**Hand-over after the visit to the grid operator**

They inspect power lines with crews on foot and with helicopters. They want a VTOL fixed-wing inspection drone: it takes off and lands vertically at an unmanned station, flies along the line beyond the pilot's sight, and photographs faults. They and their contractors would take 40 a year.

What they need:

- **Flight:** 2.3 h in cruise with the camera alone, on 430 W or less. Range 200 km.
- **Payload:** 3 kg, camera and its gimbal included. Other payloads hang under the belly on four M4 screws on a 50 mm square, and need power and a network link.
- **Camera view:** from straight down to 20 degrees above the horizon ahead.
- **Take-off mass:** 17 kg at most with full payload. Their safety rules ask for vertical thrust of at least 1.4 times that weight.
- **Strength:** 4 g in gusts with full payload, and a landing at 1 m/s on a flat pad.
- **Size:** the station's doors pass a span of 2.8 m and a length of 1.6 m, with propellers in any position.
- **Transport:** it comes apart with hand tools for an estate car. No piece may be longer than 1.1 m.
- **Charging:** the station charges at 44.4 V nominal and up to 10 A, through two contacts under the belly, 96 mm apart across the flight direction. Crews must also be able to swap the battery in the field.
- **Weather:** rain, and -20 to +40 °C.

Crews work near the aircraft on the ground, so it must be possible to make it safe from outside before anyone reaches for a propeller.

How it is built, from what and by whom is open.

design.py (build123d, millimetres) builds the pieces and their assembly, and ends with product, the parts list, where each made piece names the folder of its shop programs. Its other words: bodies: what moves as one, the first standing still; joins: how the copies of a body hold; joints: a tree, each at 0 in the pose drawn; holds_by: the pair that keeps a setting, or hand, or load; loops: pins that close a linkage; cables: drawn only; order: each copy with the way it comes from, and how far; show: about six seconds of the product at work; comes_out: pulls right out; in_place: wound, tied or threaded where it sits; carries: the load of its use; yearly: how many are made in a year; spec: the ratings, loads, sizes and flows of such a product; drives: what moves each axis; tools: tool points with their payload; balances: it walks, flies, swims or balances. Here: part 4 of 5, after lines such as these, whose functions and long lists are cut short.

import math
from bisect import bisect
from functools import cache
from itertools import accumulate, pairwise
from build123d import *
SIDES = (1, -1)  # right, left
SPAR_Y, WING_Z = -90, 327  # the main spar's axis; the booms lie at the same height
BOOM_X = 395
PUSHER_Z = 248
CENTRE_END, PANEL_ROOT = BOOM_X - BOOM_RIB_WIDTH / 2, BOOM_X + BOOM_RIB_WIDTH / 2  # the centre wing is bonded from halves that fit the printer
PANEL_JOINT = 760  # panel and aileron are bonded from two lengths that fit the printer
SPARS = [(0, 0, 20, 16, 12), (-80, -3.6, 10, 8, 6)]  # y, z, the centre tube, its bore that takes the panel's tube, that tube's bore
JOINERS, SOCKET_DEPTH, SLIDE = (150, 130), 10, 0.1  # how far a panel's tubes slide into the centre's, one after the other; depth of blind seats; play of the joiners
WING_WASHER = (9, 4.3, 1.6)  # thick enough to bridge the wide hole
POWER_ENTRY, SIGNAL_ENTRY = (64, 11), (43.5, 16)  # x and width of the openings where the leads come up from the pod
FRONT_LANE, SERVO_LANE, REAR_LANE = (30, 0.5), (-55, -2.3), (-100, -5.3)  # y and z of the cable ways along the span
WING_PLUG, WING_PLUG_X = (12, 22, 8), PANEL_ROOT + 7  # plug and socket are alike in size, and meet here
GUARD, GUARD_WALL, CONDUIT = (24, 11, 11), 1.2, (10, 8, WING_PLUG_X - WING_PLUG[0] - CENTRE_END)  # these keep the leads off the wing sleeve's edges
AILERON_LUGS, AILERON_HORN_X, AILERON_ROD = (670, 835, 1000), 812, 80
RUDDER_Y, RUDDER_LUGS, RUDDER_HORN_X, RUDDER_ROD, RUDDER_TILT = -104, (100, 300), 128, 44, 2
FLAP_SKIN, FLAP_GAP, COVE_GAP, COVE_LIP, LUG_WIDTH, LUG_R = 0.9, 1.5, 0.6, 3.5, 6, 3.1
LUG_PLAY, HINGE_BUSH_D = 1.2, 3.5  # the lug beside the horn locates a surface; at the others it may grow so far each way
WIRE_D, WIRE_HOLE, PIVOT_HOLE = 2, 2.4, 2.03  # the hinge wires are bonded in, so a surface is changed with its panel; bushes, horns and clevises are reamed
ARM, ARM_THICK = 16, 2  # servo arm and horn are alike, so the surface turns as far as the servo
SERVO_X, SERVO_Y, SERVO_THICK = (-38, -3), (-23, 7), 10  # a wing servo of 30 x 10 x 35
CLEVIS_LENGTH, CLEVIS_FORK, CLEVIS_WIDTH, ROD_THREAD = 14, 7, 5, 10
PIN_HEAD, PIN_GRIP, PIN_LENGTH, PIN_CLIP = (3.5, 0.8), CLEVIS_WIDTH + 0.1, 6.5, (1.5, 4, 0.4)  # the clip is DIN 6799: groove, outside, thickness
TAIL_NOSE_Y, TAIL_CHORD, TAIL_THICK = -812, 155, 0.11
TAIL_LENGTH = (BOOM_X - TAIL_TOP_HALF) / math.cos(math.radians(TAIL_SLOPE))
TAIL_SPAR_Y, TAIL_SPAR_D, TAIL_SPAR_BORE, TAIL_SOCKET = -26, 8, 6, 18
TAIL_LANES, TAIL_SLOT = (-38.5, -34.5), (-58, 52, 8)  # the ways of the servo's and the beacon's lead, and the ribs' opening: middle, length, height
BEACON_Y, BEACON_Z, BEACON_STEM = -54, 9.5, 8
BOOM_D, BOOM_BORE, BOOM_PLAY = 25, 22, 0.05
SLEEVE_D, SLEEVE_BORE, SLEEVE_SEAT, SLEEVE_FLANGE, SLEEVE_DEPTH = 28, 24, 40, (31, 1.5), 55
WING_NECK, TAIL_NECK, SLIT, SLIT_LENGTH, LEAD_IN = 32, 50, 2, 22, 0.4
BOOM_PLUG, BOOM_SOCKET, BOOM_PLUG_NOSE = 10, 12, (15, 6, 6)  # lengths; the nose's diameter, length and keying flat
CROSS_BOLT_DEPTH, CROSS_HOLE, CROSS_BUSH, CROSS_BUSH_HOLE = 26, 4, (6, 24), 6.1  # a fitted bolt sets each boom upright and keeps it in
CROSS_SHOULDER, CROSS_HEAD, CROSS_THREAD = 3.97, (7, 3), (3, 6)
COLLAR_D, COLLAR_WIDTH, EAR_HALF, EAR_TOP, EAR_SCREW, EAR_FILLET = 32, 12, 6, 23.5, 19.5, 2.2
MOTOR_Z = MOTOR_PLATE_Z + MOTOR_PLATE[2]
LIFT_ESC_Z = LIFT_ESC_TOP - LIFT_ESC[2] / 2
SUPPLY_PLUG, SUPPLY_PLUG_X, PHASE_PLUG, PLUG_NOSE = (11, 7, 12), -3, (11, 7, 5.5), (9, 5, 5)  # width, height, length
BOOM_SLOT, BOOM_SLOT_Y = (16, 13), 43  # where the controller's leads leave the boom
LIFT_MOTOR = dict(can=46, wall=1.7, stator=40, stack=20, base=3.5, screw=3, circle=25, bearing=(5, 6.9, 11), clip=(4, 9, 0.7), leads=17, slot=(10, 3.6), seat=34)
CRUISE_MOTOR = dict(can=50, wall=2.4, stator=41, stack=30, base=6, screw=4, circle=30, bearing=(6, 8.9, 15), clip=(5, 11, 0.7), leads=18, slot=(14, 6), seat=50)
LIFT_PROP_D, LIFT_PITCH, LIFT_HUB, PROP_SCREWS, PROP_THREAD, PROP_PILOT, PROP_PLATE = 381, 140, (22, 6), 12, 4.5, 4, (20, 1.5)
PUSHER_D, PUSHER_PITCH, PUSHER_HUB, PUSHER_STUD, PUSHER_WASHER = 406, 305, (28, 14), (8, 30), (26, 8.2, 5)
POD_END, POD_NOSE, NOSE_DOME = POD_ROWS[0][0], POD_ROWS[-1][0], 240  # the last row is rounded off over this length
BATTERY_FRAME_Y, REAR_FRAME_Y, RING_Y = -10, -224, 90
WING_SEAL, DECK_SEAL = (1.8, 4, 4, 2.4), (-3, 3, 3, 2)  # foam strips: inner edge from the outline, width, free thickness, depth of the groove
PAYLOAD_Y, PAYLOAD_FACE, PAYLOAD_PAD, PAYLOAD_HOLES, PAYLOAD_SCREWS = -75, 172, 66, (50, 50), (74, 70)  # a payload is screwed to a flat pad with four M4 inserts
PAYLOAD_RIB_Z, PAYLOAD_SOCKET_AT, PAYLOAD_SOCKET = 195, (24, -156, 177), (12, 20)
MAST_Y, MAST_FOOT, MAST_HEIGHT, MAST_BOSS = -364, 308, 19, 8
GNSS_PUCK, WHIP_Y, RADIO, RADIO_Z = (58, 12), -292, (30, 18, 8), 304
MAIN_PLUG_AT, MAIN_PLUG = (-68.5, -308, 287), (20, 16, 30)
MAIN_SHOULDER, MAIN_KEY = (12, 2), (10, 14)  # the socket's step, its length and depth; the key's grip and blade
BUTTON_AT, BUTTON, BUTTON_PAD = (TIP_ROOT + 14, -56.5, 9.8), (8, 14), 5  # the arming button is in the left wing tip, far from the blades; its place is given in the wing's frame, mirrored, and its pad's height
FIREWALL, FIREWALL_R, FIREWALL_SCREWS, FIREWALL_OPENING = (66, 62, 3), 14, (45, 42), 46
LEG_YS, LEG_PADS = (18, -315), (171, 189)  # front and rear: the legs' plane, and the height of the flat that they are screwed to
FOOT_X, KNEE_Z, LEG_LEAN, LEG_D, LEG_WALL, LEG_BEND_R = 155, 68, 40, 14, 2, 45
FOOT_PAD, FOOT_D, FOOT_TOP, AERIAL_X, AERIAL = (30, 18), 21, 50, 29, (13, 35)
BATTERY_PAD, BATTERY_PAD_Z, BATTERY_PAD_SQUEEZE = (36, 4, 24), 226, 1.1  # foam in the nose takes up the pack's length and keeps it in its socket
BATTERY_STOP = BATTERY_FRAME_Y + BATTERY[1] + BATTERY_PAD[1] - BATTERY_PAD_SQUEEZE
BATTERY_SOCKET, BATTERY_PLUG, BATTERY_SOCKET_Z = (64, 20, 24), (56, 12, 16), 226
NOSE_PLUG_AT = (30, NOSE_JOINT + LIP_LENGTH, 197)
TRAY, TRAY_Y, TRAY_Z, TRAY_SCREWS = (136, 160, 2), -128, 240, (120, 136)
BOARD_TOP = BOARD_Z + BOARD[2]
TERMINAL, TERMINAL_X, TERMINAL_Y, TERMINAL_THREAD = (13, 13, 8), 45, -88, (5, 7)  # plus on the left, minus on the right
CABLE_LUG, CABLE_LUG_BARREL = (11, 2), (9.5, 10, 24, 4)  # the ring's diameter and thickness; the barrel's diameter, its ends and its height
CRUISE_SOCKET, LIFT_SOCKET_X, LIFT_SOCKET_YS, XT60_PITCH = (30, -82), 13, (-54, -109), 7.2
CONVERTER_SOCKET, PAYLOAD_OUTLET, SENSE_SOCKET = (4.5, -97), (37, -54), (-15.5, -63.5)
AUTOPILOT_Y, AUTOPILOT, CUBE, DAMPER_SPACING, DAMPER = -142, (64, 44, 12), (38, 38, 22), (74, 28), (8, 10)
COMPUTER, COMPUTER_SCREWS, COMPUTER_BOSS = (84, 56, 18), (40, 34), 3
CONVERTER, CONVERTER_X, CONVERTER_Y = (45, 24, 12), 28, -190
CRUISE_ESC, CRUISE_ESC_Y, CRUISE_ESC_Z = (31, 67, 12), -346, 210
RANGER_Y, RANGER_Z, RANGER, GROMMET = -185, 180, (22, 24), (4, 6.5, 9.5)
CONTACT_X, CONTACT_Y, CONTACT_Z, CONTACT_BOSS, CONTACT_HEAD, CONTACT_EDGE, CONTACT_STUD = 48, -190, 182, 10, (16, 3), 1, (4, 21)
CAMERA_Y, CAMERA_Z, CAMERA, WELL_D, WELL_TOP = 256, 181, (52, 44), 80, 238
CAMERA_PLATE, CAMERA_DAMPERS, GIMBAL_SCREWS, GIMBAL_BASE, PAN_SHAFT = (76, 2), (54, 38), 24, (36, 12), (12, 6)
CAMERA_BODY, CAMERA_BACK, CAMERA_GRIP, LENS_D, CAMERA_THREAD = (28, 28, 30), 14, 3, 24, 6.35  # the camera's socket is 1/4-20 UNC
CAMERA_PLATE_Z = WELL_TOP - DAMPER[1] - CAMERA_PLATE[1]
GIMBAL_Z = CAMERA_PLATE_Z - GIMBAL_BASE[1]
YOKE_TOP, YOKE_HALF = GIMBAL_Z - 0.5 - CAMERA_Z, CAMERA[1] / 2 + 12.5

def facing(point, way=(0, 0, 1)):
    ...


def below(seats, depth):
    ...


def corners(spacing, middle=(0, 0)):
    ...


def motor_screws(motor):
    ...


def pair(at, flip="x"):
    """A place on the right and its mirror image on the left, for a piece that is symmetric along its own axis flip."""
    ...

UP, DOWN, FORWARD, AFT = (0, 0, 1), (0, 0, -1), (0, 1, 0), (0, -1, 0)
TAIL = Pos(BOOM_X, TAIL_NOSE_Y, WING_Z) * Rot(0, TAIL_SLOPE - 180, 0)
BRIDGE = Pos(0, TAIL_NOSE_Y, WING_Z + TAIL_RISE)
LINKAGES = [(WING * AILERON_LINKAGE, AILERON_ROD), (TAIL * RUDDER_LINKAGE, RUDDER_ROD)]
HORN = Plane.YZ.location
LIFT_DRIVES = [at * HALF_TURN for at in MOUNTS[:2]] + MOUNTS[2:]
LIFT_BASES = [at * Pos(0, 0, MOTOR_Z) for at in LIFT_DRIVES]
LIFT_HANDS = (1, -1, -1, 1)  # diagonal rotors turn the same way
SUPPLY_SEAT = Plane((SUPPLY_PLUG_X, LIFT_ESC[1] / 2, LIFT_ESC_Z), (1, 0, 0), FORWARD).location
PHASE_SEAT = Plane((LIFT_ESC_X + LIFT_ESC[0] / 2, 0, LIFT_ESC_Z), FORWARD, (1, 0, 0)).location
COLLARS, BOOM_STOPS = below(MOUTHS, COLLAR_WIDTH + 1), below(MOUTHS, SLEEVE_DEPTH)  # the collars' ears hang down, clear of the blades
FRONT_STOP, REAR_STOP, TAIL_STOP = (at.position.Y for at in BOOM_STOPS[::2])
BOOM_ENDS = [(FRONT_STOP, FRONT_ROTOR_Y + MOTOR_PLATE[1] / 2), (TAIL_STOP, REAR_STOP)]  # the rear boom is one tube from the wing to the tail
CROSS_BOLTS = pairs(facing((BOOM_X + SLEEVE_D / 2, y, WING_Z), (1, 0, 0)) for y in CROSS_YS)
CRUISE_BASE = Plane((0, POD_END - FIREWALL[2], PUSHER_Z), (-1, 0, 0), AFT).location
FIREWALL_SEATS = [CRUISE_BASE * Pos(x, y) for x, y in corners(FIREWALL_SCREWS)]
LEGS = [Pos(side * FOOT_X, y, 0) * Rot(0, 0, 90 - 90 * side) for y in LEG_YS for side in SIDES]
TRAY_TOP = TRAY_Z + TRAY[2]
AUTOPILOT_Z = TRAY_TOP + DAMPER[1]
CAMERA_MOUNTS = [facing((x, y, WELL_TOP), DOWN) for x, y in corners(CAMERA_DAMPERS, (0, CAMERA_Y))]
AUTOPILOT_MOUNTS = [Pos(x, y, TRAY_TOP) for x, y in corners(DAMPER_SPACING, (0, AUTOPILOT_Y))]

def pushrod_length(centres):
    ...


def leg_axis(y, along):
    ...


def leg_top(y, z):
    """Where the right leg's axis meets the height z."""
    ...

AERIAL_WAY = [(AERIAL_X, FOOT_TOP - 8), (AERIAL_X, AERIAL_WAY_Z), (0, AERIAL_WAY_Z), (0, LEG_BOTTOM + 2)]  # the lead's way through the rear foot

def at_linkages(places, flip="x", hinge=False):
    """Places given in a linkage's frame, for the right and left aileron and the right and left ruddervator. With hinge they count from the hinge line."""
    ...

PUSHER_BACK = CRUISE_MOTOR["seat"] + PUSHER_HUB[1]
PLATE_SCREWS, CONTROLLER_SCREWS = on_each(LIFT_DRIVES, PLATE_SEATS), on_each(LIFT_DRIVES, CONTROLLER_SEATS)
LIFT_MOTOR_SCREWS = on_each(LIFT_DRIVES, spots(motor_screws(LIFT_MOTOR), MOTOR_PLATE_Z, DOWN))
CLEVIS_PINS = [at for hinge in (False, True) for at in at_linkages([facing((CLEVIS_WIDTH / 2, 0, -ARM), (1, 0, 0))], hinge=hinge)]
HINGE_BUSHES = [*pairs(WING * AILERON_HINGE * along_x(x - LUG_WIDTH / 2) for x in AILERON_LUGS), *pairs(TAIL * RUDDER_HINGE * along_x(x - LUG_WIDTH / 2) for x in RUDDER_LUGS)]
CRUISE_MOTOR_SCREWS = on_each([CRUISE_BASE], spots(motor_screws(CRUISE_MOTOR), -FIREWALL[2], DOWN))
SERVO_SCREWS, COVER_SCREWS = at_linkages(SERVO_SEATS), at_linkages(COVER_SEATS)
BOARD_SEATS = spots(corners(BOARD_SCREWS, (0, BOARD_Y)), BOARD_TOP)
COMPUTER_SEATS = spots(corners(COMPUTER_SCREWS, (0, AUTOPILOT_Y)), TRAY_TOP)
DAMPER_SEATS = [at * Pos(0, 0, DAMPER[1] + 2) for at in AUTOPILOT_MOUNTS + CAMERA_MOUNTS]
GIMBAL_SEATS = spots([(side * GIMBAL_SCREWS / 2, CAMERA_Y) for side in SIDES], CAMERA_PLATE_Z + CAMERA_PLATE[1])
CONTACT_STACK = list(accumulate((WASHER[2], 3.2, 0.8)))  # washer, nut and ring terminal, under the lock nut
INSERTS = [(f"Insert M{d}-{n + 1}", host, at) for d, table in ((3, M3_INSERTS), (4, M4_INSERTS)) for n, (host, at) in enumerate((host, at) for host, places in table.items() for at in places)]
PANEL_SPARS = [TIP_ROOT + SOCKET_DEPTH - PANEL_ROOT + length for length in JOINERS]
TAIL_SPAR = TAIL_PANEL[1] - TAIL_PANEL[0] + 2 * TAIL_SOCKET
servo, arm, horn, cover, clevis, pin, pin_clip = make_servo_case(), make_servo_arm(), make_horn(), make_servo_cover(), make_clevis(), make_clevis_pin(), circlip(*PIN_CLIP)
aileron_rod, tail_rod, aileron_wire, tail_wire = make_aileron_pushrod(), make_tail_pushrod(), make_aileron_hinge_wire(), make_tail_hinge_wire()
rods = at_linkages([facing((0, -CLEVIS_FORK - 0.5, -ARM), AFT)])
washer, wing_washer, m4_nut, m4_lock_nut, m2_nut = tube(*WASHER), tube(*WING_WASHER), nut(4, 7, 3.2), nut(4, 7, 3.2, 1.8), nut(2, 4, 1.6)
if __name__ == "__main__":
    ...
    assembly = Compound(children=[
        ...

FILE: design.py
        *[at * horn for at in at_linkages([HORN], "z", hinge=True)],  # Horn
        *[at * clevis for at in at_linkages([Pos(0, 0, -ARM)]) + at_linkages([Pos(0, 0, -ARM) * Rot(0, 0, 180)], hinge=True)],  # Clevis
        *[at * pin for at in CLEVIS_PINS],  # Clevis pin
        *[at * pin_clip for at in below(CLEVIS_PINS, PIN_GRIP + PIN_CLIP[2])],  # Clevis clip
        *[at * aileron_rod for at in rods[:2]],  # Aileron pushrod
        *[at * tail_rod for at in rods[2:]],  # Tail pushrod
        *[at * m2_nut for at in at_linkages([facing((0, -CLEVIS_LENGTH, -ARM), AFT)]) + at_linkages([facing((0, CLEVIS_LENGTH, -ARM), FORWARD)], hinge=True)],  # Clevis lock nut
    ])


# ---- Harness
def cable(d, colour, points, side=1, body="airframe"):
    """A lead through corner points, rounded to a little over three diameters. side -1 mirrors it to the left."""
    points = [Vector(side * p.X, p.Y, p.Z) for p in map(Vector, points)]
    ways = [(b - a).normalized() for a, b in pairwise(points)]
    through = [(points[0], ways[0])]
    for corner, (a, b) in zip(points[1:], pairwise(ways)):
        reach = max(3.15 * d * math.tan(math.radians(a.get_angle(b)) / 2), 3)
        through += [(corner - a * reach, a), (corner + b * reach, b)]
    return {"d": d, "finish": colour + " rubber", "through": [[body, numbers(p), numbers(way)] for p, way in [*through, (points[-1], ways[-1])]]}


def numbers(vector):
    return [round(v, 4) for v in vector]


def seen_from(frame, *points):
    return [(frame * Pos(*p)).position for p in points]


CARRIER_TOP = AUTOPILOT_Z + AUTOPILOT[2]
CUBE_FRONT, CUBE_REAR, CUBE_Z = AUTOPILOT_Y + CUBE[1] / 2, AUTOPILOT_Y - CUBE[1] / 2, CARRIER_TOP + 11
POLES_APART = (("red", -1), ("black", 1))
BATTERY_LEAD, LIFT_LEAD, PHASE_LEAD = 7.5, 3.6, 2.6  # diameters
PAST_BUSH = 5.3  # in a boom the controller's leads lie so far under the axis, and the tail's so far over it


def service_loop(start, level, turn_y, x, y, z):
    """From a socket in the pod round a level loop, and up into the wing."""
    x0, y0, _ = start
    return [start, (x0, y0, level), (x0, turn_y, level), (x, turn_y, level), (x, y, level), (x, y, z)]


def to_front_boom(start, level, turn_y, x, off):
    y, z = SPAR_Y + FRONT_LANE[0] + off, WING_Z + FRONT_LANE[1]
    return [*service_loop(start, level, turn_y, x, y, z), (BOOM_X - off, y, z), (BOOM_X - off, FRONT_STOP - BOOM_SOCKET, z)]


def to_rear_boom(start, level, turn_y, x, off):
    y, z = SPAR_Y + REAR_LANE[0] + off, WING_Z + REAR_LANE[1]
    return [*service_loop(start, level, turn_y, x, y, z), (BOOM_X + off, y, z), (BOOM_X + off, REAR_STOP + BOOM_SOCKET, z)]


def to_tail(off):
    return [(BOOM_X + off, y, WING_Z + PAST_BUSH) for y in (REAR_STOP - BOOM_PLUG, TAIL_STOP + BOOM_PLUG)]


def drive_harness(at, reach):
    """From the boom's plug, so far from the motor, down through the slot to the controller; from there round the boom and up to the coils."""
    shift, plug_y, phase_x, leads_x = SUPPLY_PLUG_X, SUPPLY_SEAT.position.Y + SUPPLY_PLUG[2], PHASE_SEAT.position.X + PHASE_PLUG[2], LIFT_MOTOR["leads"]
    leads = [(d, colour, [(x - shift, reach, -PAST_BUSH), (x - shift, BOOM_SLOT_Y + 7, -PAST_BUSH), (x + shift, BOOM_SLOT_Y - 7, LIFT_ESC_Z), (x + shift, plug_y, LIFT_ESC_Z)])
             for d, colour, x in ((LIFT_LEAD, "red", -3.4), (LIFT_LEAD, "black", 0.7), (2, "white", 4))]
    leads += [(PHASE_LEAD, "black", [(phase_x, y, LIFT_ESC_Z), (leads_x, y, LIFT_ESC_Z), (leads_x, y, MOTOR_Z + LIFT_MOTOR["base"] + 1)]) for y in (-2.8, 0, 2.8)]
    return [cable(d, colour, seen_from(at, *points)) for d, colour, points in leads]


def servo_lead(points):
    """Return, 6 V and signal, side by side."""
    return [(1.3, colour, [Vector(p) + Vector(k, k, k) for p in points]) for k, colour in ((-0.95, "brown"), (0, "red"), (0.95, "orange"))]


def side_harness(side):
    """All that leaves the pod for one wing half, its booms and its half of the tail. On their loops the wing lifts 100 mm, for a hand to reach the plugs."""
    (front_y, rear_y), lane_y, lane_z = LIFT_SOCKET_YS, SPAR_Y + SERVO_LANE[0], WING_Z + SERVO_LANE[1]
    leads = []
    for colour, way in POLES_APART:
        pin, entry, off = LIFT_SOCKET_X + way * XT60_PITCH / 2, POWER_ENTRY[0] - way * 2.3, -2.5 * way
        leads += [(LIFT_LEAD, colour, to_front_boom((pin, front_y, BOARD_TOP), 300, -154 - off, entry, off)), (LIFT_LEAD, colour, to_rear_boom((pin, rear_y, BOARD_TOP), 291, -73 + off, entry, off))]
    leads += [(2, "white", to_front_boom((22, -126, CARRIER_TOP), 285, -172, 49, 5.8)), (2, "white", to_rear_boom((26, -154, CARRIER_TOP), 276.5, -95, 44, 5.8))]
    for way in ([*service_loop((30.5, -140, CARRIER_TOP), 280, -100, 39.2, lane_y, lane_z), (WING_PLUG_X - WING_PLUG[0], lane_y, lane_z)],
                [(WING_PLUG_X + WING_PLUG[0], lane_y, lane_z), (PANEL_ROOT + 50, lane_y, lane_z), *seen_from(LINKAGES[0][0], (SERVO_X[0] - 40, -16, 0.5), (SERVO_X[0], -16, 0.5))],
                to_rear_boom((26, -148, CARRIER_TOP), 272, -95, 44, -6.5), to_tail(-3),
                [(BOOM_X, TAIL_STOP - BOOM_SOCKET, WING_Z), *seen_from(TAIL, (2, TAIL_LANES[0], 0), (RUDDER_HORN_X + 64, TAIL_LANES[0], 0)), *seen_from(LINKAGES[1][0], (-64, -16, 0), (SERVO_X[0], -16, 0))]):
        leads += servo_lead(way)
    bend = [(FOOT_X - LEG_BEND_R * (1 - math.cos(a)), LEG_YS[1], KNEE_Z - LEG_BEND_R * (math.tan(math.radians(LEG_LEAN / 2)) - math.sin(a))) for a in map(math.radians, (0, LEG_LEAN / 2, LEG_LEAN))]
    inlet = leg_top(LEG_YS[1], LEG_PADS[1] + 27).position
    leads += [(1.8, "black", [*seen_from(LEGS[2], *((x, 0, z) for x, z in AERIAL_WAY[:-1])), *bend, inlet, (inlet.X, REAR_FRAME_Y, TRAY_Z - 12), (inlet.X, AUTOPILOT_Y - COMPUTER[1] / 2, TRAY_Z - 12)])]
    return [cable(d, colour, points, side) for d, colour, points in leads]


def button_harness():
    """From the flight controller through the left wing plug, and over the aileron's servo to the arming button in the tip."""
    lane_y, lane_z, off = SPAR_Y + SERVO_LANE[0], WING_Z + SERVO_LANE[1], 1.5
    button_x, button_y, over_servo = BUTTON_AT[0] - BUTTON[0] / 2, SPAR_Y + BUTTON_AT[1], WING_Z + 2
    ways = ([*service_loop((30.5, -146, CARRIER_TOP), 284.5, -85, 44, lane_y + off, lane_z - off), (WING_PLUG_X - WING_PLUG[0], lane_y + off, lane_z - off)],
            [(WING_PLUG_X + WING_PLUG[0], lane_y - off, lane_z + off), (PANEL_ROOT + 50, lane_y - off, lane_z + off), (PANEL_JOINT - 20, button_y, over_servo), (button_x, button_y, over_servo)])
    return [cable(1.5, "grey", way, -1) for way in ways]


def battery_harness():
    """Both leads run aft under the avionics tray. Their ends lie behind it while it goes in, and are then screwed to the board."""
    (main_x, main_y, main_z), battery_y, z = MAIN_PLUG_AT, BATTERY_FRAME_Y - BATTERY_SOCKET[1], BATTERY_SOCKET_Z
    socket_x, lug_y, lug_z = main_x + MAIN_PLUG[0] / 2, TERMINAL_Y - CABLE_LUG_BARREL[2], BOARD_TOP + TERMINAL[2] + CABLE_LUG_BARREL[3]
    plus, minus = ([(side * 24, battery_y, z), (side * 24, -48, z), (side * 50, -95, z)] for side in (-1, 1))
    ways = [("red", [*plus, (-50, -215, z), (-33, -272, main_z - 8), (-33, main_y, main_z - 8), (socket_x, main_y, main_z - 8)]),
            ("red", [(socket_x, main_y, main_z + 1), (-33, main_y, main_z + 1), (-33, -268, main_z + 1), (-TERMINAL_X, -212, lug_z), (-TERMINAL_X, lug_y, lug_z)]),
            ("black", [*minus, (50, -258, lug_z - 49), (TERMINAL_X, -258, lug_z), (TERMINAL_X, lug_y, lug_z)])]
    leads = [(BATTERY_LEAD, colour, way) for colour, way in ways]
    terminal_z = CONTACT_Z + CONTACT_BOSS + CONTACT_STACK[1] + 2
    leads += [(2.5, colour, [(way * CONTACT_X, CONTACT_Y + 14, terminal_z), (way * CONTACT_X, -160, terminal_z), (way * 8, -120, 212), (way * 8, -60, z - 5), (way * 8, battery_y, z - 5)]) for colour, way in POLES_APART]
    leads += [(2.5, "grey", [(0, battery_y, z + 6), (0, battery_y - 10, z + 6), (0, battery_y - 10, 281), (0, CUBE_FRONT, 281)])]
    return [cable(*lead) for lead in leads]


def pod_harness():
    esc_front, esc_rear, esc_z = CRUISE_ESC_Y + CRUISE_ESC[1] / 2, CRUISE_ESC_Y - CRUISE_ESC[1] / 2, CRUISE_ESC_Z + 6
    converter_top, motor_z = TRAY_TOP + CONVERTER[2], PUSHER_Z - CRUISE_MOTOR["leads"]
    (nose_x, nose_y, nose_z), (socket_x, socket_y, socket_z), past_battery = NOSE_PLUG_AT, PAYLOAD_SOCKET_AT, BATTERY_STOP + 1
    camera_x, pitot_x, in_nose, in_pod = nose_x + 3, nose_x - 3, nose_y + WING_PLUG[0], nose_y - WING_PLUG[0]
    leads = [(2, "white", [(18, AUTOPILOT_Y - AUTOPILOT[1] / 2, AUTOPILOT_Z + 8), (18, -240, AUTOPILOT_Z + 8), (-8, -290, esc_z), (-8, esc_front, esc_z)]),
             (2.5, "grey", [(*SENSE_SOCKET, BOARD_TOP), (*SENSE_SOCKET, 280), (-22, -85, 280), (-22, CUBE_FRONT + 1, 280), (-22, CUBE_FRONT + 1, CARRIER_TOP)]),
             (2.5, "grey", [(0, AUTOPILOT_Y, TRAY_Z - COMPUTER_BOSS), (0, AUTOPILOT_Y, AUTOPILOT_Z)]),
             (2, "grey", [(0, RANGER_Y, RANGER_Z + RANGER[1]), (0, RANGER_Y, CUBE_Z - 5), (0, CUBE_REAR, CUBE_Z - 5)]),
             (2.5, "black", [(0, MAST_Y, MAST_FOOT + MAST_HEIGHT), (0, MAST_Y, CUBE_Z + 2), (0, CUBE_REAR, CUBE_Z + 2)]),
             (2, "grey", [(4, WHIP_Y - 5, RADIO_Z - RADIO[2]), (4, WHIP_Y - 5, CUBE_Z + 7), (4, CUBE_REAR, CUBE_Z + 7)]),
             (2, "grey", [(0, POD_NOSE - 16, PUSHER_Z), (0, POD_NOSE - 28, PUSHER_Z), (pitot_x, 250, 262), (pitot_x, past_battery, 262), (pitot_x, past_battery, nose_z), (pitot_x, in_nose, nose_z)]),
             (2, "grey", [(pitot_x, in_pod, nose_z), (pitot_x, -22, nose_z), (15, -36, 210), (15, -36, 297), (0, -44, 297), (0, AUTOPILOT_Y, 297), (0, AUTOPILOT_Y, CARRIER_TOP + CUBE[2])]),
             (3.5, "black", [(0, CAMERA_Y, CAMERA_PLATE_Z), (0, CAMERA_Y, 254), (camera_x, past_battery, 254), (camera_x, past_battery, nose_z), (camera_x, in_nose, nose_z)]),
             (3.5, "black", [(camera_x, in_pod, nose_z), (camera_x, -45, nose_z), (camera_x - 6, -95, 226), (camera_x - 6, AUTOPILOT_Y + COMPUTER[1] / 2, 226)]),
             (2.5, "red", [(-CONVERTER_X, CONVERTER_Y + CONVERTER[1] / 2, TRAY_TOP + 5), (-CONVERTER_X, -169, TRAY_TOP + 5), (-CONVERTER_X + 14, -150, TRAY_TOP + 5), (-8, -140, TRAY_TOP + 5), (-8, -140, TRAY_Z - COMPUTER_BOSS)]),
             (3, "red", [(*PAYLOAD_OUTLET, BOARD_TOP), (*PAYLOAD_OUTLET, 272), (PAYLOAD_OUTLET[0] + 3, -35, 272), (PAYLOAD_OUTLET[0] + 3, -35, 214), (socket_x, socket_y + 3, 214), (socket_x, socket_y + 3, socket_z + PAYLOAD_SOCKET[1])]),
             (3, "grey", [(socket_x, socket_y - 2, socket_z + PAYLOAD_SOCKET[1]), (socket_x, socket_y - 2, TRAY_Z - COMPUTER_BOSS - COMPUTER[2])])]
    leads += [(4.5, colour, [(CRUISE_SOCKET[0], y, BOARD_TOP), (CRUISE_SOCKET[0], y, 278), (x, y, 278), (x, -262, 278), (x - 56, -296, esc_z), (x - 56, esc_front, esc_z)])
              for colour, way in POLES_APART for x, y in [(62 + way * 3, CRUISE_SOCKET[1] + way * XT60_PITCH / 2)]]
    leads += [(4.2, "black", [(x, esc_rear, esc_z), (x, esc_rear - 15, esc_z), (x, POD_END + 25, motor_z), (x, POD_END - FIREWALL[2] - CRUISE_MOTOR["base"] - 1, motor_z)]) for x in (-4.25, 0, 4.25)]
    for side in SIDES:
        start, x = (side * CONVERTER_SOCKET[0], CONVERTER_SOCKET[1]), side * 10
        leads += [(3.5, "red", [(*start, BOARD_TOP), (*start, 292), (x, CONVERTER_Y - 7, 292), (x, CONVERTER_Y - 7, converter_top)]),
                  (3, "red", [(x, CONVERTER_Y + 7, converter_top), (x, CONVERTER_Y + 7, CUBE_Z), (x, CUBE_REAR, CUBE_Z)])]
    beacon_ways = [to_rear_boom((26, -160, CARRIER_TOP), 280.5, -95, 44, 8.5), to_tail(3),
                   [*seen_from(TAIL, (-3, TAIL_STOP - BOOM_SOCKET - TAIL_NOSE_Y, 3), (-3, -20, 3), (5, TAIL_LANES[1], 2), (22, TAIL_LANES[1], 0), (TAIL_LENGTH, TAIL_LANES[1], 0)),
                    *seen_from(BRIDGE, (80, TAIL_LANES[1], 0), (50, BEACON_Y, 0), (BEACON_STEM / 2, BEACON_Y, 0))]]
    return [cable(*lead) for lead in leads] + [cable(2, "grey", way, -1) for way in beacon_ways]


def gimbal_harness():
    """From the pan axis's slip ring to the tilt axis's, and from that to the camera."""
    at, x, z = Pos(0, CAMERA_Y, CAMERA_Z), YOKE_HALF - 2.5, YOKE_TOP - 1.5
    return [cable(1.5, "black", seen_from(at, (PAN_SHAFT[0] / 2 + 1, 0, z), (x, 0, z), (x, 0, 0)), body="camera pan"),
            cable(1.5, "black", seen_from(at, (CAMERA[1] / 2 + 6, 0, 0), (CAMERA_BODY[0] / 2, 0, 0)), body="camera tilt")]


# ---- The product
def copies(name, count=1, k=0):
    """The names of the k-th set of so many copies."""
    return [f"{name}-{k * count + n + 1}" for n in range(count)]


def axis_of(at, which="z_dir"):
    return numbers(getattr(Plane(at), which))


def put(names, way, travel):
    return {"put": [names] if isinstance(names, str) else names, "from": list(way), "travel": travel}


def driven(name, places, count=None, k=0, travel=30):
    """Steps for the k-th set of screws, each along its own axis."""
    count = count or len(places)
    return by_axis(zip(copies(name, count, k), places[k * count:]), travel)


def by_axis(named, travel):
    sets = {}
    for name, at in named:
        sets.setdefault(tuple(axis_of(at)), []).append(name)
    return [put(names, way, travel) for way, names in sets.items()]


def with_inserts(host):
    return [{"put": [host]}, *by_axis(((name, at) for name, owner, at in INSERTS if owner == host), 8)]


def group(name, *steps):
    return {"group": name, "steps": list(steps)}


def made(name, material, finish, **more):
    return {name: {"folder": name.lower().replace(" ", "_"), "material": material, "finish": finish, **more}}


def bought(text, finish, grams, material="aluminium 6061-T6", **more):
    return {"bought": text, "finish": finish, "material": material, "grams": grams, **more}


def carbon(d, bore, length, more=""):
    return bought(f"roll-wrapped carbon tube {d:g} x {bore}, {length:.0f} long{more}", "black plastic", round(math.pi / 4 * (d * d - bore * bore) * length * 0.00155), "carbon fibre")


def thread(d, start, end, male=False):
    return {"male": male, "d": d, "pitch": {2: 0.4, 3: 0.5, 4: 0.7, 5: 0.8, 6.35: 1.27, 8: 1.25}[d], "from": list(start), "to": list(end)}


def tapped(d, points, z0, z1):
    return [thread(d, (x, y, z0), (x, y, z1)) for x, y in points]


def rod_threads(centres):
    length = pushrod_length(centres)
    return [thread(2, (0, 0, 0), (0, 0, ROD_THREAD), True), thread(2, (0, 0, length), (0, 0, length - ROD_THREAD), True)]


HANDS = ("Right", "Left")
ROTORS = ("front right lift", "front left lift", "rear right lift", "rear left lift")
PROPELLERS = ("Anticlockwise propeller-1", "Clockwise propeller-1", "Clockwise propeller-2", "Anticlockwise propeller-2")
MOUNT_COPIES = copies("Front motor mount", 2) + copies("Rear motor mount", 2)
BOOM_COPIES = copies("Front boom", 2) + 2 * copies("Rear boom", 2)  # at the six joints
SLEEVE_COPIES = 2 * copies("Wing sleeve", 2) + copies("Tail sleeve", 2)
SURFACES = ("right aileron", "left aileron", "right ruddervator", "left ruddervator")
SURFACE_COPIES = [[f"{hand} outer aileron-1", f"{hand} inner aileron-1"] for hand in HANDS] + [[f"{hand} ruddervator-1"] for hand in HANDS]
SURFACE_RANGES = [[-22, 28]] * 2 + [[-28, 20]] * 2  # trailing edge down counts positive
ROD_COPIES = copies("Aileron pushrod", 2) + copies("Tail pushrod", 2)
SERVO_AXES, HINGE_AXES = at_linkages([Location()]), at_linkages([Location()], hinge=True)
ARM_PINS, HORN_PINS = at_linkages([Pos(0, 0, -ARM)]), at_linkages([Pos(0, 0, -ARM)], hinge=True)
WHITE, BLACK, ANODISED, STEEL = "white paint", "black plastic", "black anodised", "stainless steel"
LIFT_UNIT = "brushless outrunner motor 4020, 12S, 300 rpm/V, 2100 W"
CRUISE_UNIT = "brushless outrunner motor 4130, 12S, 230 rpm/V, 2500 W"
CONTROLLER_UNIT = "brushless motor controller 12S 50 V 60 A, sealed, with propeller parking and keyed, latching supply and phase plugs"
SERVO_UNIT = "digital wing servo 30 x 10 x 35, 6 V, 0.9 N m, metal gears, magnetic encoder"
MAIN_UNIT = "anti-spark main plug with sealed panel socket, 60 V 250 A"
GIMBAL_UNIT = "pan and tilt gimbal with brushless motors, encoders and slip rings, 5 V 6 W"


def motor_steps(kind, k, at):
    """An outrunner, as its maker puts it together."""
    up, down = axis_of(at), axis_of(at * Rot(180, 0, 0))
    rings = list(zip(copies(f"{kind} bearing outer ring", 2, k), copies(f"{kind} bearing inner ring", 2, k)))
    return group(f"{kind} motor {k + 1}", {"put": [f"{kind} motor base-{k + 1}"]}, put(f"{kind} motor stator-{k + 1}", up, 35), put(list(rings[0]), down, 12),
                 put(f"{kind} motor spacer-{k + 1}", up, 35), put(list(rings[1]), up, 12), put(f"{kind} motor bell-{k + 1}", up, 40),
                 {"put": [f"{kind} motor circlip-{k + 1}"], "in_place": "opened"})  # the maker's own clip, sprung into its groove


def boom_steps(k):
    n, ends = k + 1, [(k, AFT)] if k < 2 else [(k, FORWARD), (k + 2, AFT)]
    fittings = [step for m, way in ends for step in (put(f"Boom bush-{m + 1}", axis_of(CROSS_BOLTS[m]), 30), put(f"Boom plug-{m + 1}", way, 20))]
    return [motor_steps("Lift", k, LIFT_BASES[k]),
            group(f"lift drive {n}", {"put": [f"Motor plate-{n}"]}, put(f"@Lift motor {n}", UP, 20), *driven("Lift motor screw, thread lock", LIFT_MOTOR_SCREWS, 4, k)),
            group(f"boom {n}", *with_inserts(MOUNT_COPIES[k]), put(BOOM_COPIES[k], AFT, 130 if k < 2 else 360), *fittings, put(f"@lift drive {n}", UP, 30), *driven("Plate screw, thread lock", PLATE_SCREWS, 4, k, 40),
                  put([f"Lift motor controller-{n}", f"Supply plug-{n}", f"Phase plug-{n}"], DOWN, 30), *driven("Controller screw, thread lock", CONTROLLER_SCREWS, 2, k))]


def bush_steps(*numbers):
    return by_axis(((f"Hinge bush-{n + 1}", HINGE_BUSHES[n]) for n in numbers), LUG_WIDTH + 2)

def linkage_groups(k):
    down = axis_of(SERVO_AXES[k] * Rot(180, 0, 0))
    spigot = [put(name, (-SIDES[k], 0, 0), 20) for name in SURFACE_COPIES[k][1:]]
    ends = [(k + 1, axis_of(SERVO_AXES[k], "y_dir")), (k + 5, axis_of(SERVO_AXES[k] * Rot(0, 0, 180), "y_dir"))]
    return [group(SURFACES[k], {"put": SURFACE_COPIES[k][:1]}, *spigot, put(f"Horn-{k + 1}", down, 15)),
            group(f"pushrod {k + 1}", {"put": [ROD_COPIES[k]]}, *(put(f"{part}-{n}", way, 12) for n, way in ends for part in ("Clevis lock nut", "Clevis")))]


def linkage_steps(k):
    down = axis_of(SERVO_AXES[k] * Rot(180, 0, 0))
    return [put([f"Servo-{k + 1}", f"Servo arm-{k + 1}"], down, 25), *driven("Servo screw", SERVO_SCREWS, 2, k), put(f"Servo cover-{k + 1}", down, 20), *driven("Cover screw", COVER_SCREWS, 2, k),
            put(f"@pushrod {k + 1}", down, 15), *by_axis(((f"Clevis pin-{n + 1}", CLEVIS_PINS[n]) for n in (k, k + 4)), 8), {"put": [f"Clevis clip-{k + 1}", f"Clevis clip-{k + 5}"], "in_place": "opened"}]


def panel_steps(k):
    hand, out, inward = HANDS[k], (SIDES[k], 0, 0), (-SIDES[k], 0, 0)
    return group(f"{hand} panel", {"put": [f"{hand} inner wing panel-1"]}, put([f"Panel main spar-{k + 1}", f"Panel rear spar-{k + 1}"], out, 520), put(f"Wing plug-{k + 1}", inward, 30),
                 put([f"Main joiner nose-{k + 1}", f"Rear joiner nose-{k + 1}"], inward, 15), put(f"{hand} outer wing panel-1", out, 400), *bush_steps(k, k + 2, k + 4),
                 put("@" + SURFACES[k], AFT, 30), put(f"Aileron hinge wire-{k + 1}", out, 580), put(f"{hand} wing tip-1", out, 20), *[put("Arming button-1", UP, 25)] * k, *linkage_steps(k))


def tail_steps(k):
    hand, downhill = HANDS[k], axis_of(pair(TAIL, "z")[k] * Rot(0, 0, 180), "x_dir")
    return [group(f"{hand} tail root", {"put": [f"{hand} tail root-1"]}, put(f"Tail sleeve-{k + 1}", FORWARD, 50), put(f"Boom socket-{k + 5}", FORWARD, 75), put(f"Boom collar-{k + 5}", FORWARD, 20)),
            group(f"{hand} tail", {"put": [f"{hand} tail panel-1"]}, put(f"Tail spar-{k + 1}", downhill, 400), *bush_steps(k + 6, k + 8), put("@" + SURFACES[k + 2], AFT, 30), put(f"Tail hinge wire-{k + 1}", downhill, 390),
                  put(f"@{hand} tail root", downhill, 30), *linkage_steps(k + 2))]


def rib_steps(k):
    n, inward = k + 1, (-SIDES[k], 0, 0)
    return group(f"{HANDS[k]} boom rib", *with_inserts(f"{HANDS[k]} boom rib-1"), put(f"Wing sleeve-{n}", FORWARD, 330), put(f"Boom socket-{n}", FORWARD, 75), put(f"Boom socket-{n + 2}", AFT, 75),
                 put([f"Lead guard-{n}", f"Lead guard-{n + 2}", f"Servo lead conduit-{n}"], inward, 40), put(f"Wing socket-{n}", (SIDES[k], 0, 0), 20))


def side_joins(k):
    hand, n = HANDS[k], k + 1
    centre, rib, inner, outer, tip, root, panel = (f"{hand} {name}-1" for name in ("centre wing", "boom rib", "inner wing panel", "outer wing panel", "wing tip", "tail root", "tail panel"))
    return [*((spar, host) for spar in ("Centre main spar-1", "Centre rear spar-1") for host in (centre, rib)), (centre, rib), (f"Wing socket-{n}", rib),
            *((f"Wing sleeve-{n}", host) for host in (rib, "Centre main spar-1", "Centre rear spar-1")), (f"Lead guard-{n}", rib), (f"Lead guard-{n + 2}", rib), (f"Servo lead conduit-{n}", rib),
            *(two for m in (k, k + 2, k + 4) for two in ((f"Boom socket-{m + 1}", SLEEVE_COPIES[m]), (f"Boom plug-{m + 1}", BOOM_COPIES[m]), (f"Boom bush-{m + 1}", BOOM_COPIES[m]))),
            *((f"Panel {spar.lower()} spar-{n}", other) for spar in ("Main", "Rear") for other in (inner, f"{spar} joiner nose-{n}")), (inner, outer), (outer, tip), (f"Wing plug-{n}", inner),
            (f"Aileron hinge wire-{n}", inner), *((f"Hinge bush-{n + 2 * m}", host) for m, host in enumerate((inner, outer, outer, panel, panel))),
            SURFACE_COPIES[k], (f"Horn-{n}", SURFACE_COPIES[k][0]), (f"Horn-{n + 2}", SURFACE_COPIES[k + 2][0]),
            *((f"Tail spar-{n}", host) for host in (root, panel, "Tail bridge-1")), (root, panel), (panel, "Tail bridge-1"), (f"Tail hinge wire-{n}", root), (f"Tail sleeve-{n}", root),
            (f"Front boom-{n}", f"Front motor mount-{n}"), (f"Rear boom-{n}", f"Rear motor mount-{n}"), (f"{hand} air scoop-1", "Pod rear-1"),
            (f"Leg-{n}", "Front leg bracket-1"), (f"Leg-{n + 2}", "Rear leg bracket-1"), (f"Leg-{n}", f"Front foot-{n}"), (f"Leg-{n + 2}", f"Rear foot-{n}"),
            (f"Modem aerial-{n}", f"Rear foot-{n}")]


def hinge(name, on, at, axis, **more):
    return {"name": name, "type": "hinge", "on": on, "moves": name, "at": numbers(at.position), "axis": list(axis), **more}


product = {
    "name": "VTOL fixed-wing inspection drone",
    "yearly": 40,
    "pieces": {
        **{k: v for name in ("Pod front", "Pod rear", "Nose", "Deck hatch", "Payload hatch", "Tail bridge", "Front motor mount", "Rear motor mount") for k, v in made(name, "PA12", WHITE).items()},
        **{k: v for hand in HANDS for name in ("centre wing", "boom rib", "inner wing panel", "outer wing panel", "wing tip", "tail root", "tail panel", "ruddervator") for k, v in made(f"{hand} {name}", "PA12", WHITE).items()},
        **{k: v for hand in HANDS for name in ("inner aileron", "outer aileron") for k, v in made(f"{hand} {name}", "PA12", "#d8402c paint").items()},
        **{k: v for hand in HANDS for k, v in made(f"{hand} air scoop", "PA12", "#45452f paint").items()},
        **{k: v for name in ("Front leg bracket", "Rear leg bracket", "Front foot", "Rear foot") for k, v in made(name, "PA12", "black paint").items()},
        **{k: v for name in ("Lead guard", "Main joiner nose", "Rear joiner nose") for k, v in made(name, "PA12", "white plastic").items()},
        **made("Leg", "aluminium 5052-H32", "aluminium"),
        **made("Wing sleeve", "aluminium 6061-T6", ANODISED),
        **made("Tail sleeve", "aluminium 6061-T6", ANODISED),
        **made("Boom collar", "aluminium 6061-T6", ANODISED, threads=[thread(3, (-SLIT / 2, EAR_SCREW, COLLAR_WIDTH / 2), (-EAR_HALF, EAR_SCREW, COLLAR_WIDTH / 2))]),
        **made("Motor plate", "aluminium 6061-T6", ANODISED),
        **made("Hub plate", "aluminium 6061-T6", ANODISED),
        **made("Firewall", "aluminium 6061-T6", ANODISED),
        **made("Pusher washer", "aluminium 6061-T6", "aluminium"),
        **made("Antenna mast", "aluminium 6061-T6", ANODISED),
        **made("Avionics tray", "aluminium 6061-T6", "aluminium"),
        **made("Camera plate", "aluminium 6061-T6", ANODISED),
        **made("Horn", "aluminium 6061-T6", ANODISED),
        **made("Servo cover", "ASA", "white plastic"),
        **made("Battery tray", "PC", "clear"),
        **made("Charging contact", "brass C360", "nickel"),
        **made("Aileron pushrod", "stainless steel 304", STEEL, threads=rod_threads(AILERON_ROD)),
        **made("Tail pushrod", "stainless steel 304", STEEL, threads=rod_threads(RUDDER_ROD)),
        **made("Aileron hinge wire", "stainless steel 304", STEEL),
        **made("Tail hinge wire", "stainless steel 304", STEEL),
        **made("Power board", "FR4", "green plastic"),
        **{f"Centre {name} spar": carbon(*spar[2:4], 2 * PANEL_ROOT, ", bore H9") for name, spar in zip(("main", "rear"), SPARS)},
        **{f"Panel {name} spar": carbon(spar[3] - SLIDE, spar[4], length, ", outside ground to h8, one end chamfered") for name, spar, length in zip(("main", "rear"), SPARS, PANEL_SPARS)},
        "Tail spar": carbon(TAIL_SPAR_D, TAIL_SPAR_BORE, TAIL_SPAR),
        **{name: carbon(BOOM_D - BOOM_PLAY, BOOM_BORE, y1 - y0, ", outside ground to h8, drilled and slotted to drawing, cut edges sealed") for name, (y0, y1) in zip(("Front boom", "Rear boom"), BOOM_ENDS)},
        "Boom bush": bought("stainless spacer bush {} x {} H8, {} long".format(CROSS_BUSH[0], CROSS_HOLE, CROSS_BUSH[1]), STEEL, 3, STEEL),
        "Boom bolt": bought(f"shoulder screw {CROSS_HOLE} f9 x {SLEEVE_D}, M3", STEEL, 4, STEEL, threads=[thread(CROSS_THREAD[0], (0, 0, -SLEEVE_D - CROSS_THREAD[1]), (0, 0, -SLEEVE_D), True)]),
        "Boom lock nut": {"bought": "ISO10511 M3", "finish": STEEL},
        "Hinge bush": bought(f"bronze plain bush {HINGE_BUSH_D} x {PIVOT_HOLE}, {LUG_WIDTH} long", "brass", 0.3, "phosphor bronze"),
        "Lift motor base": bought(LIFT_UNIT, ANODISED, 17, threads=tapped(3, motor_screws(LIFT_MOTOR), 0, LIFT_MOTOR["base"])),
        "Lift motor stator": bought(LIFT_UNIT, "copper", 150, "copper"),
        "Lift motor bell": bought(LIFT_UNIT, ANODISED, 85, threads=tapped(3, [(side * PROP_SCREWS / 2, 0) for side in SIDES], LIFT_MOTOR["seat"], LIFT_MOTOR["seat"] - PROP_THREAD)),
        "Lift motor spacer": bought(LIFT_UNIT, "aluminium", 1),
        "Lift motor circlip": {"bought": "DIN6799 4"},
        "Lift bearing outer ring": {"bought": "BEARING 685"},
        "Lift bearing inner ring": {"bought": "BEARING 685"},
        "Cruise motor base": bought(CRUISE_UNIT, ANODISED, 32, threads=tapped(4, motor_screws(CRUISE_MOTOR), 0, CRUISE_MOTOR["base"])),
        "Cruise motor stator": bought(CRUISE_UNIT, "copper", 250, "copper"),
        "Cruise motor bell": bought(CRUISE_UNIT, ANODISED, 140, threads=[thread(PUSHER_STUD[0], (0, 0, CRUISE_MOTOR["seat"] + PUSHER_STUD[1]), (0, 0, PUSHER_BACK - 2), True)]),
        "Cruise motor spacer": bought(CRUISE_UNIT, "aluminium", 3),
        "Cruise motor circlip": {"bought": "DIN6799 5"},
        "Cruise bearing outer ring": {"bought": "BEARING 696"},
        "Cruise bearing inner ring": {"bought": "BEARING 696"},
        "Anticlockwise propeller": bought("carbon propeller 15 x 5.5 inch, CCW", "#23262c plastic", 24, "carbon fibre"),
        "Clockwise propeller": bought("carbon propeller 15 x 5.5 inch, CW", "#23262c plastic", 24, "carbon fibre"),
        "Pusher propeller": bought("varnished beech pusher propeller 16 x 12 inch, left-handed", "#8a5a22 paint", 45, "beech"),
        "Lift motor controller": bought(CONTROLLER_UNIT, ANODISED, 34),
        "Supply plug": bought(CONTROLLER_UNIT, BLACK, 3, "PA6"),
        "Phase plug": bought(CONTROLLER_UNIT, BLACK, 3, "PA6"),
        "Cruise motor controller": bought("brushless motor controller 12S 50 V 80 A, sealed, with brake", "#8c1d18 paint", 78),
        "Servo": bought(SERVO_UNIT, "aluminium", 23),
        "Servo arm": bought(SERVO_UNIT, BLACK, 2),
        "Clevis": bought("M2 clevis", BLACK, 1, threads=[thread(2, (0, -CLEVIS_LENGTH, 0), (0, 1 - CLEVIS_FORK, 0))]),
        "Gimbal base": bought(GIMBAL_UNIT, ANODISED, 50, threads=tapped(3, [(side * GIMBAL_SCREWS / 2, 0) for side in SIDES], GIMBAL_BASE[1], GIMBAL_BASE[1] - 5)),
        "Gimbal yoke": bought(GIMBAL_UNIT, ANODISED, 85),
        "Gimbal head": bought(GIMBAL_UNIT, ANODISED, 70),
        "Camera": bought("zoom inspection camera, 5 V 4 W", BLACK, 110, threads=tapped(CAMERA_THREAD, [(0, 0)], 0, 8)),
        "Camera screw, thread lock": bought("button head screw 1/4-20 UNC x 3/8", STEEL, 3, STEEL, threads=[thread(CAMERA_THREAD, (0, 0, 0), (0, 0, -9.5), True)]),
        "Battery": bought("lithium-ion pouch battery 12S 44.4 V 27 Ah 1199 Wh, 10 C, with protection, thermistor and a fused, diode-blocked charge port", "#27406e plastic", 4550, "PVC"),
        "Battery pad": bought("self-adhesive EPDM foam pad {} x {} x {}".format(*BATTERY_PAD), "black rubber", 1, "foam"),
        "Wing seal": bought("self-adhesive closed-cell EPDM foam strip {} x {}".format(*WING_SEAL[1:3]), "black rubber", 2, "foam"),
        "Deck seal": bought("self-adhesive closed-cell EPDM foam strip {} x {}".format(*DECK_SEAL[1:3]), "black rubber", 0.6, "foam"),
        "Battery terminal": bought("solder-in power terminal M5, 25 pins, 250 A", "zinc steel", 11, "brass C360", threads=tapped(TERMINAL_THREAD[0], [(0, 0)], TERMINAL[2], TERMINAL[2] - TERMINAL_THREAD[1])),
        "Cable lug": bought("crimp ring terminal M5, 16 mm2, sleeved", "zinc steel", 7, "copper"),
        "Payload socket": bought("sealed keyed panel socket with cap, 2 x 5 A and Ethernet", BLACK, 7, "PA6"),
        "Arming button": bought("sealed push button switch 8 mm with built-in lamp, 5 V", "grey plastic", 2, "PA6"),
        "Battery strap": bought("hook-and-loop webbing strap 20 mm", "black fabric", 9, "fabric", flexible=True),
        "Main socket": bought(MAIN_UNIT, BLACK, 24, "PA6"),
        "Main plug": bought(MAIN_UNIT, BLACK, 18, "PA6"),
        "Flight controller": bought("autopilot on its carrier board, three inertial sensors, barometer, 5 V 3 W", "#d9731a paint", 75),
        "Mission computer": bought("onboard computer with LTE modem, 5 V 10 W", ANODISED, 130, threads=tapped(3, corners(COMPUTER_SCREWS), 0, -6)),
        "Servo converter": bought("DC converter 60 V to 6 V 10 A", "aluminium", 30),
        "Avionics converter": bought("dual DC converter 60 V to 2 x 5 V 5 A", "aluminium", 30),
        "GNSS receiver": bought("GNSS receiver with compass, 5 V", "#3a3d44 plastic", 48, "ASA"),
        "Backup radio": bought("868 MHz telemetry radio with whip, 5 V", "grey plastic", 16, "ASA"),
        "Modem aerial": bought("LTE stub aerial", BLACK, 10, "ASA"),
        "Pitot probe": bought("pitot probe with digital airspeed sensor, 5 V", "aluminium", 12),
        "Rangefinder": bought("laser rangefinder 50 m, 5 V", BLACK, 14, "ASA"),
        "Beacon": bought("LED anti-collision beacon 5 V 1 W", "grey plastic", 4, "PC"),
        "Battery socket": bought("blind-mate battery socket with floating contacts, 2 x 250 A, with charge and monitor pins", BLACK, 45, "PA6"),
        "Nose socket": bought("keyed 12-pin nose socket 3 A", "green plastic", 3, "PA6"),
        "Nose plug": bought("keyed 12-pin nose plug 3 A", "green plastic", 3, "PA6"),
        "Boom socket": bought("keyed round socket, 2 x 60 A and 8 signal pins", BLACK, 6, "PA6"),
        "Boom plug": bought("keyed round plug, 2 x 60 A and 8 signal pins", BLACK, 6, "PA6"),
        "Ring terminal": bought("crimp ring terminal M4, 1.5 mm2", "brass", 1, "copper"),
        "Servo lead conduit": bought("nylon tube {} x {}, {:.0f} long".format(*CONDUIT), "white plastic", 1, "PA6"),
        "Wing socket": bought("keyed 6-pin wing socket 10 A", "green plastic", 3, "PA6"),
        "Wing plug": bought("keyed 6-pin wing plug 10 A", "green plastic", 3, "PA6"),
        **{name: bought(f"{text} 8 x 10, M3 male and female{rate}", finish, 2, material, threads=[thread(3, (0, 0, -4), (0, 0, 0), True), thread(3, (0, 0, DAMPER[1]), (0, 0, DAMPER[1] - 5))])
           for name, text, rate, finish, material in (("Rubber damper", "rubber bobbin", "", "black rubber", "rubber CR"),
                                                      ("Gel damper", "silicone gel bobbin", ", 0.7 N/mm", "white rubber", "silicone"))},  # the flight controller swings at 31 Hz, a quarter of the rotors' speed
        "Grommet": bought("rubber grommet, bore 4, for a hole of 6.5 in 2 mm sheet", "black rubber", 0.2, "rubber EPDM"),
        "Foot pad": {"bought": "FOOT {}x{}".format(*FOOT_PAD), "finish": "#1f35b0 rubber"},
        "Insert M3": {"bought": "INSERT M3x4"},
        "Insert M4": {"bought": "INSERT M4x6"},
        "Clinch nut": {"bought": "CLINCH M3"},
        "Standoff": {"bought": "STANDOFF M3x8"},
        "Clevis pin": bought(f"headed clevis pin {WIRE_D} x {PIN_LENGTH} with clip groove", STEEL, 0.2, STEEL),
        "Clevis clip": {"bought": "DIN6799 1.5", "finish": STEEL},
        "Pusher nut": {"bought": "ISO7040 M8", "finish": STEEL},
        "Mast nut, thread lock": {"bought": "ISO4035 M8", "finish": STEEL},
        "Clevis lock nut": {"bought": "ISO4032 M2", "finish": STEEL},
        "Contact nut": {"bought": "ISO4032 M4", "finish": STEEL},
        "Terminal lock nut": {"bought": "ISO10511 M4", "finish": STEEL},
        "Contact washer": {"bought": "ISO7089 M4", "finish": STEEL},
        "Wing washer": bought("thick stainless washer {} x {} x {}".format(*WING_WASHER), STEEL, 0.6, STEEL),
        **{name: {"bought": size, "finish": STEEL} for size, names in {
            "ISO7380 M3x6": ("Tray screw, thread lock", "Board screw, thread lock", "Computer screw, thread lock", "Damper screw, thread lock", "Gimbal screw, thread lock", "Lift motor screw, thread lock",
                             "Controller screw, thread lock"),
            "ISO7380 M3x8": ("Nose screw, nylon patch", "Hatch screw, nylon patch", "Firewall screw, thread lock", "Plate screw, thread lock", "Panel lock screw, nylon patch"),
            "ISO7380 M3x12": ("Hub screw, thread lock",), "ISO7380 M4x10": ("Payload screw, nylon patch",), "ISO7380 M5x8": ("Terminal screw, nylon patch",),
            "ISO4762 M3x12": ("Collar screw, nylon patch",), "ISO4762 M4x8": ("Cruise motor screw, thread lock",), "ISO4762 M4x30": ("Bracket screw, thread lock",), "ISO4762 M4x16": ("Wing bolt, nylon patch",),
            "TAPPING 2.2x6.5": ("Servo screw", "Cover screw")}.items() for name in names},
    },
    "bodies": {
        "airframe": ["Pod front-1"],
        **{name: [*(f"Lift motor {part}-{k + 1}" for part in ("bell", "spacer", "circlip")), *copies("Lift bearing inner ring", 2, k), PROPELLERS[k], f"Hub plate-{k + 1}", *copies("Hub screw, thread lock", 2, k)]
           for k, name in enumerate(ROTORS)},
        "pusher": ["Cruise motor bell-1", "Cruise motor spacer-1", "Cruise motor circlip-1", *copies("Cruise bearing inner ring", 2), "Pusher propeller-1", "Pusher washer-1", "Pusher nut-1"],
        **{name: [*SURFACE_COPIES[k], f"Horn-{k + 1}"] for k, name in enumerate(SURFACES)},
        **{name + " servo": [f"Servo arm-{k + 1}"] for k, name in enumerate(SURFACES)},
        **{name + " rod": [ROD_COPIES[k], *(f"{part}-{k + n}" for part in ("Clevis", "Clevis pin", "Clevis clip", "Clevis lock nut") for n in (1, 5))] for k, name in enumerate(SURFACES)},
        "camera pan": ["Gimbal yoke-1"],
        "camera tilt": ["Gimbal head-1", "Camera-1", "Camera screw, thread lock-1"],
        "main plug": ["Main plug-1"],
    },
    "joins": [
        *([*two, "glue"] for k in (0, 1) for two in side_joins(k)),  # epoxy; panels, booms and tail cure plugged on, which lines up their tubes and plugs
        *([*two, "glue"] for two in (("Right centre wing-1", "Left centre wing-1"), ("Pod front-1", "Pod rear-1"), ("Beacon-1", "Tail bridge-1"), ("Pitot probe-1", "Nose-1"), ("Nose plug-1", "Nose-1"),
                                     ("Nose socket-1", "Pod front-1"), ("Battery socket-1", "Pod front-1"), ("Arming button-1", "Left wing tip-1"), *((f"{name}-1", "Pod rear-1") for name in ("Main socket", "Rangefinder", "Payload socket")))),
        *([pad_copy, foot, "glue"] for pad_copy, foot in zip(copies("Foot pad", 4), copies("Front foot", 2) + copies("Rear foot", 2))),  # self-adhesive
        *([*two, "glue"] for two in (("Wing seal-1", "Pod front-1"), ("Wing seal-1", "Pod rear-1"), ("Deck seal-1", "Pod rear-1"), ("Battery pad-1", "Nose-1"))),  # self-adhesive
        *([name, "Power board-1", "solder"] for name in copies("Battery terminal", 2)),
        # These are held by foam tape, and are prised off to be changed
        *([*two, "glue"] for two in (("Cruise motor controller-1", "Pod rear-1"), ("GNSS receiver-1", "Antenna mast-1"), ("Backup radio-1", "Deck hatch-1"),
                                     ("Servo converter-1", "Avionics tray-1"), ("Avionics converter-1", "Avionics tray-1"))),
        *([name, host, "press"] for name, host, _ in INSERTS),  # knurled and melted in with a hot tip
        *([name, "Avionics tray-1", "press"] for name in copies("Standoff", 4) + copies("Clinch nut", 4)),
        *(join for n, (sleeve_copy, boom) in enumerate(zip(SLEEVE_COPIES, BOOM_COPIES)) for join in ([f"Boom collar-{n + 1}", sleeve_copy, "clamp"], [sleeve_copy, boom, "clamp"])),
        *([name, held, "tie"] for name in copies("Battery strap", 2) for held in ("Battery-1", "Battery tray-1")),  # drawn tight and closed by hook and loop
        *([name, f"{kind} motor base-{k + 1}", "press"] for kind, count in (("Lift", 4), ("Cruise", 1)) for k in range(count) for name in copies(f"{kind} bearing outer ring", 2, k)),
    ],
    "joints": [
        *(hinge(name, "airframe", at, (0, 0, hand)) for name, at, hand in zip(ROTORS, LIFT_BASES, LIFT_HANDS)),
        hinge("pusher", "airframe", CRUISE_BASE, AFT),  # turning this way, the propeller's drag tightens its nut
        *(hinge(name + " servo", "airframe", at, axis_of(at, "x_dir"), range=reach) for name, at, reach in zip(SURFACES, SERVO_AXES, SURFACE_RANGES)),
        *(hinge(name + " rod", name + " servo", at, axis_of(at, "x_dir")) for name, at in zip(SURFACES, ARM_PINS)),
        *(hinge(name, "airframe", at, axis_of(at, "x_dir")) for name, at in zip(SURFACES, HINGE_AXES)),
        hinge("camera pan", "airframe", Pos(0, CAMERA_Y, GIMBAL_Z), UP),
        hinge("camera tilt", "camera pan", Pos(0, CAMERA_Y, CAMERA_Z), (1, 0, 0), range=[-90, 30]),  # it holds the horizon while the aircraft pitches down; higher up the nose is in its view
        {"name": "main plug", "type": "slide", "on": "airframe", "moves": "main plug", "at": list(MAIN_PLUG_AT), "axis": [-1, 0, 0], "range": [0, MAIN_KEY[1] + 6], "comes_out": True,
         "holds_by": ["Main socket-1", "Main plug-1"]},  # its sprung contacts hold it
    ],
    "loops": [{"between": [name + " rod", name], "at": numbers(at.position), "axis": axis_of(at, "x_dir")} for name, at in zip(SURFACES, HORN_PINS)],
    "drives": [
        *({"joint": name, "by": [f"Lift motor stator-{k + 1}", f"Lift motor bell-{k + 1}"], "rated": 1.1, "peak": 1.4, "speed": 6 * 10250, "brake": False} for k, name in enumerate(ROTORS)),
        {"joint": "pusher", "by": ["Cruise motor stator-1", "Cruise motor bell-1"], "rated": 1.5, "peak": 2.5, "speed": 6 * 9000, "brake": False},
        *({"joint": name + " servo", "by": [f"Servo-{k + 1}", f"Servo arm-{k + 1}"], "rated": 0.3, "peak": 0.9, "speed": 400, "brake": False} for k, name in enumerate(SURFACES)),
        {"joint": "camera pan", "by": ["Gimbal base-1", "Gimbal yoke-1"], "rated": 0.05, "peak": 0.1, "speed": 60, "brake": False},
        {"joint": "camera tilt", "by": ["Gimbal yoke-1", "Gimbal head-1"], "rated": 0.05, "peak": 0.1, "speed": 60, "brake": False},
    ],
    "tools": [{"on": "Payload hatch-1", "at": [0, PAYLOAD_Y, PAYLOAD_FACE], "payload_kg": 3}],  # the 3 kg include the camera and its gimbal
    "carries": [{"on": ["Payload hatch-1"], "newtons": 120}],  # that payload at 4 g
    "balances": True,
    # Rails and leads:
    # 44.4 V, 59 A in hover (78 A with the full payload), 225 A for seconds with all five motors at full power: battery - its socket (250 A) - main plug (250 A) - power board, 16 mm2
    #   with ring lugs. Pulling the main plug cuts every drive.
    #   Board - XT60 - boom plug (60 A) - supply plug - each lift controller (20 A in hover, 40 A peak, 2.5 mm2), and XT60 - cruise controller (56 A peak, 4 mm2); three phase leads from each to its motor.
    #   The phase leads pass motor plate and firewall in the motors' own glass sleeving, which is not drawn
    #   Board - 3 A fuse - twin lead - each converter, and the payload socket. Charging contacts - battery socket - the battery's charge port, 10 A.
    # 6 V, 10 A: servo converter - the flight controller's servo rail - a three-core lead to each servo, through the wing plugs or the boom plugs.
    # 2 x 5 V, 5 A: avionics converter - flight controller (both feeds) and mission computer, which feeds gimbal and camera through the nose plug and two slip rings.
    # Signals from the flight controller, each with its return and 5 V: five motor controllers, the board's current and voltage sense, the battery's monitor, pitot probe, rangefinder,
    #   backup radio, beacon, mission computer, GNSS receiver, and the arming button, which inhibits the motors, with its lamp, through the left wing plug. The mission computer has a data lead to the payload
    #   socket, and a coaxial lead down each rear leg to a modem aerial.
    # Signal leads are drawn as one sheath, without their small plugs and without the slack that lets the deck hatch lift off
    "cables": [*side_harness(1), *side_harness(-1), *button_harness(), *battery_harness(), *pod_harness(), *gimbal_harness(),
               *(lead for at, stop in zip(LIFT_DRIVES, BOOM_STOPS) for lead in drive_harness(at, abs(at.position.Y - stop.position.Y) - BOOM_PLUG))],
    "order": [
        *(step for k in range(4) for step in boom_steps(k) + linkage_groups(k)),
        *(step for k in (0, 1) for step in (panel_steps(k), *tail_steps(k))),
        group("tail", {"put": ["Tail bridge-1"]}, put("Beacon-1", UP, 20), *(put(f"@{hand} tail", axis_of(at * Rot(0, 0, 180), "x_dir"), 30) for hand, at in zip(HANDS, pair(TAIL, "z")))),
        *(rib_steps(k) for k in (0, 1)),
        group("centre wing", {"put": ["Right centre wing-1"]}, put(["Centre main spar-1", "Centre rear spar-1"], (1, 0, 0), 800), put("Left centre wing-1", (-1, 0, 0), 430),
              *(put(f"@{hand} boom rib", (side, 0, 0), 50) for hand, side in zip(HANDS, SIDES)), *driven("Boom collar", COLLARS[:4], travel=20)),
        motor_steps("Cruise", 0, CRUISE_BASE),
        group("cruise drive", {"put": ["Firewall-1"]}, put("@Cruise motor 1", AFT, 20), *driven("Cruise motor screw, thread lock", CRUISE_MOTOR_SCREWS)),
        group("pod rear", *with_inserts("Pod rear-1"), put("Right air scoop-1", (1, 0, 0), 35), put("Left air scoop-1", (-1, 0, 0), 35), put(["Main socket-1", "Main plug-1"], (-1, 0, 0), 50), put(["Rangefinder-1", "Payload socket-1"], DOWN, 35),
              put("Deck seal-1", UP, 25),
              put(copies("Charging contact", 2), DOWN, 25), *(put(copies(name, 2), UP, 20) for name in ("Contact washer", "Contact nut", "Ring terminal", "Terminal lock nut")), put("Cruise motor controller-1", UP, 110),
              put("@cruise drive", AFT, 20), *driven("Firewall screw, thread lock", FIREWALL_SEATS)),
        group("board", {"put": ["Power board-1"]}, put(copies("Battery terminal", 2), UP, 10)),
        group("avionics", {"put": ["Avionics tray-1"]}, put(copies("Standoff", 4) + copies("Clinch nut", 4), DOWN, 15), put("Grommet-1", UP, 8), put("Mission computer-1", DOWN, 15), *driven("Computer screw, thread lock", COMPUTER_SEATS),
              *driven("Gel damper", AUTOPILOT_MOUNTS), put("Flight controller-1", UP, 20), *driven("Damper screw, thread lock", DAMPER_SEATS, 4), put("@board", UP, 20), put(["Servo converter-1", "Avionics converter-1"], UP, 20),
              *driven("Board screw, thread lock", BOARD_SEATS)),
        *(group(f"{end} gear", {"put": [f"{end} leg bracket-1"]},
                *(put(f"Leg-{2 * k + n + 1}", axis_of(at * Rot(180, 0, 0)), 45) for n, at in enumerate(pair(leg_axis(0, 0)))), put(copies(f"{end} foot", 2), DOWN, 35), put(copies("Foot pad", 2, k), DOWN, 10),
                *[put(copies("Modem aerial", 2), UP, 15)] * k) for k, end in enumerate(("Front", "Rear"))),
        group("camera", {"put": ["Camera plate-1"]}, put(["Gimbal base-1", "Gimbal yoke-1", "Gimbal head-1"], DOWN, 20), *driven("Gimbal screw, thread lock", GIMBAL_SEATS),
              put("Camera-1", FORWARD, 45), put("Camera screw, thread lock-1", AFT, 20)),
        group("nose", *with_inserts("Nose-1"), put("Pitot probe-1", FORWARD, 25), put(["Nose plug-1", "Battery pad-1"], AFT, 50), *driven("Rubber damper", CAMERA_MOUNTS, travel=60), put("@camera", DOWN, 60), *driven("Damper screw, thread lock", DAMPER_SEATS, 4, 1, 60)),
